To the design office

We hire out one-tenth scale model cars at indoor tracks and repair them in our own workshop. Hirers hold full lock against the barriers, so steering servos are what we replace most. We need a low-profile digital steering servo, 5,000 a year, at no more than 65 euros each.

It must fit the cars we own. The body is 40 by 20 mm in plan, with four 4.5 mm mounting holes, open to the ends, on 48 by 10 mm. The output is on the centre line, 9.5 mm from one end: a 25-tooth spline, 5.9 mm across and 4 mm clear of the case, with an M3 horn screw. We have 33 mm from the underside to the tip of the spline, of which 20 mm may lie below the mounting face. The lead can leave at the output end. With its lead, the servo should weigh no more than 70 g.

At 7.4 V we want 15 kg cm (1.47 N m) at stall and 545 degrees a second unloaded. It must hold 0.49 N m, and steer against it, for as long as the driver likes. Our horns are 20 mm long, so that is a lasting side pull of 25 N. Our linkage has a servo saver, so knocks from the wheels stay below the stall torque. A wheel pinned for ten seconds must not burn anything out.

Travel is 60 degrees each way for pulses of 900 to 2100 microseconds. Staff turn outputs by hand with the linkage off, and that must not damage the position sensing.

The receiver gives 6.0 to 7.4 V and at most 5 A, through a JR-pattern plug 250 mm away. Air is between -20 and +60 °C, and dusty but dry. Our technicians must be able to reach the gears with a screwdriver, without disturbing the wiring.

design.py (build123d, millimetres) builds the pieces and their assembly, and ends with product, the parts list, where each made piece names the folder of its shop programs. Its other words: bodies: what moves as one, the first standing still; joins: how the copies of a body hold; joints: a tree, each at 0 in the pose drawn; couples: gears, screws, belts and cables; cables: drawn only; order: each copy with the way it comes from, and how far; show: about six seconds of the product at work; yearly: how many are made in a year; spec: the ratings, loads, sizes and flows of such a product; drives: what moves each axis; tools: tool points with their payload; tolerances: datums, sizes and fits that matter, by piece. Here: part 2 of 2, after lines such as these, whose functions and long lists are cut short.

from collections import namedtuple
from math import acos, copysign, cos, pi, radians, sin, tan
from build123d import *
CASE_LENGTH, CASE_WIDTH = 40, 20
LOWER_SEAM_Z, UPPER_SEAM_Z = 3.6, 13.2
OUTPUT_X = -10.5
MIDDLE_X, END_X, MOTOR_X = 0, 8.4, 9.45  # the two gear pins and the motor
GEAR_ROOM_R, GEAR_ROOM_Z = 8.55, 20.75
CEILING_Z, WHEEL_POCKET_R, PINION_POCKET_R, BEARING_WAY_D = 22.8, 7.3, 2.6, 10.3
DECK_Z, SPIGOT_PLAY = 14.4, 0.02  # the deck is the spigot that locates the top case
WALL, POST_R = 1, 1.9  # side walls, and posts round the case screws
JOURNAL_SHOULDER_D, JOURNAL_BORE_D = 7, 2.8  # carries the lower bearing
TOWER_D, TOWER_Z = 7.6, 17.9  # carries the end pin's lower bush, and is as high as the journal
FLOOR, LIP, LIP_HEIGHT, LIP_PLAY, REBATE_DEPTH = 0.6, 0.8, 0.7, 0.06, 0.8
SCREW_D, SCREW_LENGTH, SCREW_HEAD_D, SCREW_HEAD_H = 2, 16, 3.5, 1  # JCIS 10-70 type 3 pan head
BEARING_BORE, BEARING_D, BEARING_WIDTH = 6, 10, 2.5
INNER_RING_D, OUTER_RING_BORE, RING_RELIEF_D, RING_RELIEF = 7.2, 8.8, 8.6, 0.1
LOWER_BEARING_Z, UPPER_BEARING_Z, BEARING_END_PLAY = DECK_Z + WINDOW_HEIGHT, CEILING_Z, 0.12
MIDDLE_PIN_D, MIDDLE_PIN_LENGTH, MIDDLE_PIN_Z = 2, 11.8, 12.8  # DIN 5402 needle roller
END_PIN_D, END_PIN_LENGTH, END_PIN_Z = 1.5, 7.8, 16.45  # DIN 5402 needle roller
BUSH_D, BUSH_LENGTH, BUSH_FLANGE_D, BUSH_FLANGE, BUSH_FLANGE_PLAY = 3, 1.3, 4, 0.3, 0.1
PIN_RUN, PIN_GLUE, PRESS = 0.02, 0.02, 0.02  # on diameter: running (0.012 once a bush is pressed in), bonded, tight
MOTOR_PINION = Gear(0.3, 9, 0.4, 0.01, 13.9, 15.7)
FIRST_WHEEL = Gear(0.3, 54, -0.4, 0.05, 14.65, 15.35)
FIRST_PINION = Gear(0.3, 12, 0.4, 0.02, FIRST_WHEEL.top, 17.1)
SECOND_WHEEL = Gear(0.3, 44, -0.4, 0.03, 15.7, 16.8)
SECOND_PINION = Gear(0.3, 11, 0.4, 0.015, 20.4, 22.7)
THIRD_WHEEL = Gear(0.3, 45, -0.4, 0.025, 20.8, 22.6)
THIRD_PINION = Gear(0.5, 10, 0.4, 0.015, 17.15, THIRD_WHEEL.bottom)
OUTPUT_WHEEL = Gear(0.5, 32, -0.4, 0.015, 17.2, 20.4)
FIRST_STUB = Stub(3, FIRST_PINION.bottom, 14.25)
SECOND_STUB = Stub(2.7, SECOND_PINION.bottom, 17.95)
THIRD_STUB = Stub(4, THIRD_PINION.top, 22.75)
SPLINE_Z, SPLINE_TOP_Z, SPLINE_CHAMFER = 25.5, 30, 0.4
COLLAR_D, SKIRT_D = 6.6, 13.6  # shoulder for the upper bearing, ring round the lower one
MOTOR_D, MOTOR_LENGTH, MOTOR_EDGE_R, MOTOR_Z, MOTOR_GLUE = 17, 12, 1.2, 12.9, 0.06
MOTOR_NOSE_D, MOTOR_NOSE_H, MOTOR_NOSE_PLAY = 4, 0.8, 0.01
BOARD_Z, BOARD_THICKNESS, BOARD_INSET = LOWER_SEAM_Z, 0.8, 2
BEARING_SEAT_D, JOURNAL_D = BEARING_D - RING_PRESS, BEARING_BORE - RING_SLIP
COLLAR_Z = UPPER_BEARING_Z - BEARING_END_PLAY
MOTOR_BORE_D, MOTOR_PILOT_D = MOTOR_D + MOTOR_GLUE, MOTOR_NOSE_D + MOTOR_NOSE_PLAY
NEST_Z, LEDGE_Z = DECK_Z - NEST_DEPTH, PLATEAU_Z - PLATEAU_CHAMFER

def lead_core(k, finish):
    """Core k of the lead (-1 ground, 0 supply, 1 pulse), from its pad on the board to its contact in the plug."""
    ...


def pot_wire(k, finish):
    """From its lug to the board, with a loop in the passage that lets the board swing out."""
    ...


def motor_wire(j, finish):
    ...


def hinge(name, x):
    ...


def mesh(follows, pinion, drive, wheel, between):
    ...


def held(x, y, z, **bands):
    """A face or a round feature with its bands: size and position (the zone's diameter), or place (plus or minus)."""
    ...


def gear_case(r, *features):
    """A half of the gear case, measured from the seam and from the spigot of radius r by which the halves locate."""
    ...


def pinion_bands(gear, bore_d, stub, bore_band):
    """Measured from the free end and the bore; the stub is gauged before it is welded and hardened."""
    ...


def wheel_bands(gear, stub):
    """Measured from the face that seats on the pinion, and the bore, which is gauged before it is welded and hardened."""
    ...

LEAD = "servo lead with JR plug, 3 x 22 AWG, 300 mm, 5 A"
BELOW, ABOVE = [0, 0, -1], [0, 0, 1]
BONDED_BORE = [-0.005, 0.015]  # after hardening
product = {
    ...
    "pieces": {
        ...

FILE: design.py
        "Middle pin": {"bought": "hardened and ground needle roller DIN 5402 2 x 11.8", "material": "bearing steel 100Cr6", "finish": "steel"},
        "End pin": {"bought": "hardened and ground needle roller DIN 5402 1.5 x 7.8", "material": "bearing steel 100Cr6", "finish": "steel"},
        "Case screw": {"bought": "low pan head screw JCIS 10-70 M2 x 16, cross recess, with thread lock", "material": "steel", "finish": "blackened steel",
                       "threads": [{"male": True, "d": SCREW_D, "pitch": 0.4, "from": [0, 0, 0], "to": [0, 0, -SCREW_LENGTH]}]},
        "Small screw": {"bought": "ISO7045 M1.6x3"},  # set with thread lock
        "Plug housing": {"bought": LEAD, "material": "PA6", "finish": "#303236 plastic", "grams": 0.2},
        "Plug contact": {"bought": LEAD, "material": "phosphor bronze", "finish": "tin", "grams": 0.1},
    },
    "bodies": {
        "case": ["Middle case-1"],
        "output": ["Output gear-1", "Coupler-1", "Potentiometer shaft-1", "Bearing outer ring-1", "Bearing inner ring-2"],
        "gear 3": ["Third pinion-1", "Third wheel-1", "Middle pin-1"],
        "gear 2": ["Second pinion-1", "Second wheel-1", "End pin-1"],
        "gear 1": ["First pinion-1", "First wheel-1"],
        "rotor": ["Motor rotor-1", "Motor pinion-1"],
    },
    "joins": [
        # Laser welds, 0.3 deep, round the end of each stub; gear 1 is reamed after that, and gears 2 and 3 are case-hardened as one
        ["First wheel-1", "First pinion-1", "weld"], ["Second wheel-1", "Second pinion-1", "weld"], ["Third wheel-1", "Third pinion-1", "weld"],
        ["Coupler-1", "Output gear-1", "press"], ["Potentiometer shaft-1", "Coupler-1", "press"],
        # Retaining compound for 175 C, which leaves the thin rims unstrained and puts no force through the rotor
        ["Middle pin-1", "Third pinion-1", "glue"], ["End pin-1", "Second pinion-1", "glue"], ["Motor pinion-1", "Motor rotor-1", "glue"],
        ["Middle bush-1", "Middle case-1", "press"], ["End bush-1", "Middle case-1", "press"],
        ["Middle bush-2", "Top case-1", "press"], ["End bush-2", "Top case-1", "press"],
        ["Bearing outer ring-1", "Output gear-1", "press"], ["Bearing outer ring-2", "Top case-1", "press"],  # the inner rings slide onto their journals
        ["Motor stator-1", "Middle case-1", "glue"],  # heat-conducting epoxy for 155 C
        ["Insulator-1", "Bottom cover-1", "glue"],
    ],
    "joints": [
        {**hinge("output", OUTPUT_X), "range": [-60, 60]},  # 900 to 2100 microseconds; the stop lug meets the ends of its track at 82 degrees
        hinge("gear 3", MIDDLE_X), hinge("gear 2", END_X), hinge("rotor", MOTOR_X),
        hinge("gear 1", MIDDLE_X),  # runs loose on the pin of gear 3, not in the case itself
    ],
    "couples": [
        mesh("gear 3", THIRD_PINION, "output", OUTPUT_WHEEL, ["Third pinion-1", "Output gear-1"]),
        mesh("gear 2", SECOND_PINION, "gear 3", THIRD_WHEEL, ["Second pinion-1", "Third wheel-1"]),
        mesh("gear 1", FIRST_PINION, "gear 2", SECOND_WHEEL, ["First pinion-1", "Second wheel-1"]),
        mesh("rotor", MOTOR_PINION, "gear 1", FIRST_WHEEL, ["Motor pinion-1", "First wheel-1"]),
    ],
    # Stall: 3.5 A through lead, bridge and shunt gives 8 mNm; at 288 to 1 and 70% that is 1.6 N m, and 1.3 N m on 6 V. 60 degrees take 0.10 s, and 0.12 s on 6 V.
    # Holding the rated torque takes 0.75 A and 1.1 W: in air of 60 C the case settles at 85 C and the winding under 100 C.
    # Moving against it without a pause takes 1.1 A and 2.3 W, which lasts in air to 40 C with the winding at 106 C; above that the thermistor cuts back.
    "drives": [{"joint": "output", "by": ["Motor stator-1", "Motor rotor-1"], "rated": 0.49, "peak": 1.47, "speed": 545}],
    "tools": [{"on": "Output gear-1", "at": [OUTPUT_X, 0, SPLINE_TOP_Z], "payload_kg": 2.5}],  # the lasting pull is sideways, on the user's 20 mm horn
    # Supply: 6.0 to 7.4 V from the receiver on the red and brown cores (22 AWG), 3.5 A at stall; cutting it frees the drive.
    # Logic: 4 V, 10 mA, from the board's regulator. Pulse: orange core, to the microcontroller's timer input.
    # Motor: MOSFET bridge (12 A, low side switched at 80 kHz) on the board, by two 26 AWG wires. Potentiometer: 4 V, wiper and ground, by three 30 AWG wires.
    # The bridge's high side switches only to reverse, and rests 0.1 ms before the other way is driven.
    # Protection: a 5 milliohm shunt under each half bridge, and a thermistor beside the motor's can, to the microcontroller's converter, which has an amplifier of gain 16.
    # It cuts a stall back to 1.1 A after 1.5 s, and further above 90 C; it opens the bridge at 5 A, or if the wiper reads beyond the travel.
    "cables": [
        lead_core(-1, "#7a4038 plastic"), lead_core(0, "#e8364a plastic"), lead_core(1, "#f59440 plastic"),
        pot_wire(-1, "black plastic"), pot_wire(0, "yellow plastic"), pot_wire(1, "red plastic"),
        motor_wire(-1, "red plastic"), motor_wire(1, "black plastic"),
    ],
    "order": [
        {"put": ["Middle case-1"]},
        {"put": ["Middle bush-1", "End bush-1"], "from": ABOVE, "travel": 10},
        {"group": "gear 1", "steps": [{"put": ["First pinion-1"]}, {"put": ["First wheel-1"], "from": BELOW, "travel": 5}]},
        {"put": ["@gear 1"], "path": [[0, 0, 0.2], [0, -25, 0]]},  # through the window, and down into its nest; the deck stays up until the top case is on
        {"group": "gear 2", "steps": [{"put": ["Second wheel-1"]}, {"put": ["Second pinion-1"], "from": ABOVE, "travel": 5},
                                      {"put": ["End pin-1"], "from": ABOVE, "travel": 10}]},
        {"put": ["@gear 2"], "from": ABOVE, "travel": 15},
        {"group": "output", "steps": [{"put": ["Output gear-1"]}, {"put": ["Coupler-1"], "from": BELOW, "travel": 8},
                                      {"put": ["Bearing outer ring-1", "Bearing inner ring-1"], "from": BELOW, "travel": 5}]},
        {"put": ["@output"], "from": ABOVE, "travel": 15},  # with the lug at mid-travel
        {"group": "gear 3", "steps": [{"put": ["Third pinion-1"]}, {"put": ["Third wheel-1"], "from": ABOVE, "travel": 5},
                                      {"put": ["Middle pin-1"], "from": BELOW, "travel": 12}]},
        {"put": ["@gear 3"], "from": ABOVE, "travel": 15},
        {"group": "top", "steps": [{"put": ["Top case-1"]}, {"put": ["Middle bush-2", "End bush-2"], "from": BELOW, "travel": 15},
                                   {"put": ["Bearing outer ring-2", "Bearing inner ring-2"], "from": BELOW, "travel": 15}]},
        {"put": ["@top"], "from": ABOVE, "travel": 20},  # teeth and pins in synthetic MoS2 grease, friction 0.08, -40 to 130 C
        # The closed gear case is turned over once, and lies on its ears for the rest
        {"group": "motor", "steps": [{"put": ["Motor stator-1", "Motor rotor-1"]}, {"put": ["Motor pinion-1"], "from": ABOVE, "travel": 5}]},
        {"put": ["@motor"], "from": BELOW, "travel": 20},
        {"put": ["Potentiometer-1", "Potentiometer shaft-1"], "from": BELOW, "travel": 22},  # centred
        {"put": ["Small screw-1", "Small screw-2"], "from": BELOW, "travel": 15},
        # The lead is bonded in the grommet and soldered to the board beforehand, and the three go in together
        {"put": ["Grommet-1"], "from": BELOW, "travel": 10},
        {"put": ["Control board-1"], "from": BELOW, "travel": 10},
        {"put": ["Small screw-3", "Small screw-4"], "from": BELOW, "travel": 10},
        {"group": "cover", "steps": [{"put": ["Bottom cover-1"]}, {"put": ["Insulator-1"], "from": ABOVE, "travel": 6}]},
        {"put": ["@cover"], "from": BELOW, "travel": 10},
        {"put": [f"Case screw-{n}" for n in (1, 2, 3, 4)], "from": BELOW, "travel": 20},
        # The plug comes crimped to the lead, whose bare end goes through the grommet
        {"put": ["Plug housing-1", "Plug contact-1", "Plug contact-2", "Plug contact-3"], "from": [0, -1, 0], "travel": 20},
    ],
    # Every shaft's seat lies within about 0.01 of its place (the motor's 0.02); the closest mesh has room for 0.04. End play is 0.05 at the least.
    "tolerances": {
        "Middle case": gear_case(
            GEAR_ROOM_R - SPIGOT_PLAY,
            held(OUTPUT_X - JOURNAL_D / 2, 0, TOWER_Z - 1, size=[-0.013, 0.002], position=0.025),
            held(OUTPUT_X - (JOURNAL_D + JOURNAL_SHOULDER_D) / 4, 0, LOWER_BEARING_Z, place=0.02),
            *(band for x, z in ((MIDDLE_X, NEST_Z), (END_X, TOWER_Z - BUSH_FLANGE))
              for band in (held(x, 0, z - 0.5, size="H7", position=0.02), held(x, (BUSH_D + BUSH_FLANGE_D) / 4, z, place=0.02))),
            held(MOTOR_X, 0, MOTOR_Z + MOTOR_NOSE_H / 2, size="H7", position=0.04),
            held(MOTOR_X + MOTOR_BORE_D / 2, 0, MOTOR_Z / 2, size="H9", position=0.04), held(MOTOR_X + MOTOR_D / 4, 0, MOTOR_Z, place=0.03),
            *(held(-CASE_LENGTH / 4, j * (CASE_WIDTH / 2 - WALL), BOARD_Z + REBATE_DEPTH / 2, place=0.025) for j in (-1, 1))),
        "Top case": gear_case(
            GEAR_ROOM_R,
            held(OUTPUT_X - BEARING_SEAT_D / 2, 0, UPPER_BEARING_Z + 1, size="JS6", position=0.02),
            held(OUTPUT_X - (BEARING_D + RING_RELIEF_D) / 4, 0, UPPER_BEARING_Z + BEARING_WIDTH, place=0.02),
            *(band for x in (MIDDLE_X, END_X)
              for band in (held(x, 0, CEILING_Z + 1, size="H7", position=0.02), held(x, (BUSH_D + BUSH_FLANGE_D) / 4, CEILING_Z + BUSH_FLANGE, place=0.02)))),
        "Bottom cover": {"general": "ISO 2768-fH", "features": [
            held(0, j * (CASE_WIDTH / 2 - WALL - LIP_PLAY), LOWER_SEAM_Z + LIP_HEIGHT / 2, place=0.025) for j in (-1, 1)]},
        "Output gear": {"datums": [[(BEARING_D + RING_RELIEF_D) / 4, 0, LOWER_BEARING_Z + BEARING_WIDTH], [JOURNAL_D / 2, 0, UPPER_BEARING_Z + 1]], "features": [
            held(JOURNAL_D / 2, 0, UPPER_BEARING_Z + 1, size="js5"), held(BEARING_SEAT_D / 2, 0, LOWER_BEARING_Z + 1, size="JS6", position=0.01),
            held((JOURNAL_D + COLLAR_D) / 4, 0, COLLAR_Z, place=0.02)]},
        **{name: {"datums": [[(BUSH_D + BUSH_FLANGE_D) / 4, 0, -BUSH_FLANGE], [(BUSH_D + PRESS) / 2, 0, -0.8]], "features": [
            held((BUSH_D + PRESS) / 2, 0, -0.8, size="js7"), held(0, 0, -0.8, size="H7", position=0.02), held(BUSH_D / 2, 0, 0, place=0.01)]}
           for name in ("Middle bush", "End bush")},
        "First pinion": pinion_bands(FIRST_PINION, MIDDLE_PIN_D, FIRST_STUB, "H7"), "First wheel": wheel_bands(FIRST_WHEEL, FIRST_STUB),
        "Second pinion": pinion_bands(SECOND_PINION, END_PIN_D, SECOND_STUB, BONDED_BORE), "Second wheel": wheel_bands(SECOND_WHEEL, SECOND_STUB),
        "Third pinion": pinion_bands(THIRD_PINION, MIDDLE_PIN_D, THIRD_STUB, BONDED_BORE), "Third wheel": wheel_bands(THIRD_WHEEL, THIRD_STUB),
        "Motor pinion": {"general": "ISO 2768-fH", "features": [held(0, 0, (MOTOR_PINION.bottom + MOTOR_PINION.top) / 2, size=BONDED_BORE)]},
    },
    "show": [
        {"move": {"output": 60}, "seconds": 1.2}, {"move": {"output": -60}, "seconds": 2},
        {"move": {"output": 30}, "seconds": 1.2}, {"move": {"output": -15}, "seconds": 0.8}, {"move": {"output": 0}, "seconds": 0.8},
    ],
    "spec": {
        "grams": 60, "volts": 7.4, "watts": 26, "celsius": [-20, 60],
        "loads": [{"joint": "output", "newton_metres": 1.47}, {"on": "Output gear-1", "newtons": 74, "way": [0, 1, 0], "at": [OUTPUT_X, 0, SPLINE_TOP_Z - 1]}],
    },
}
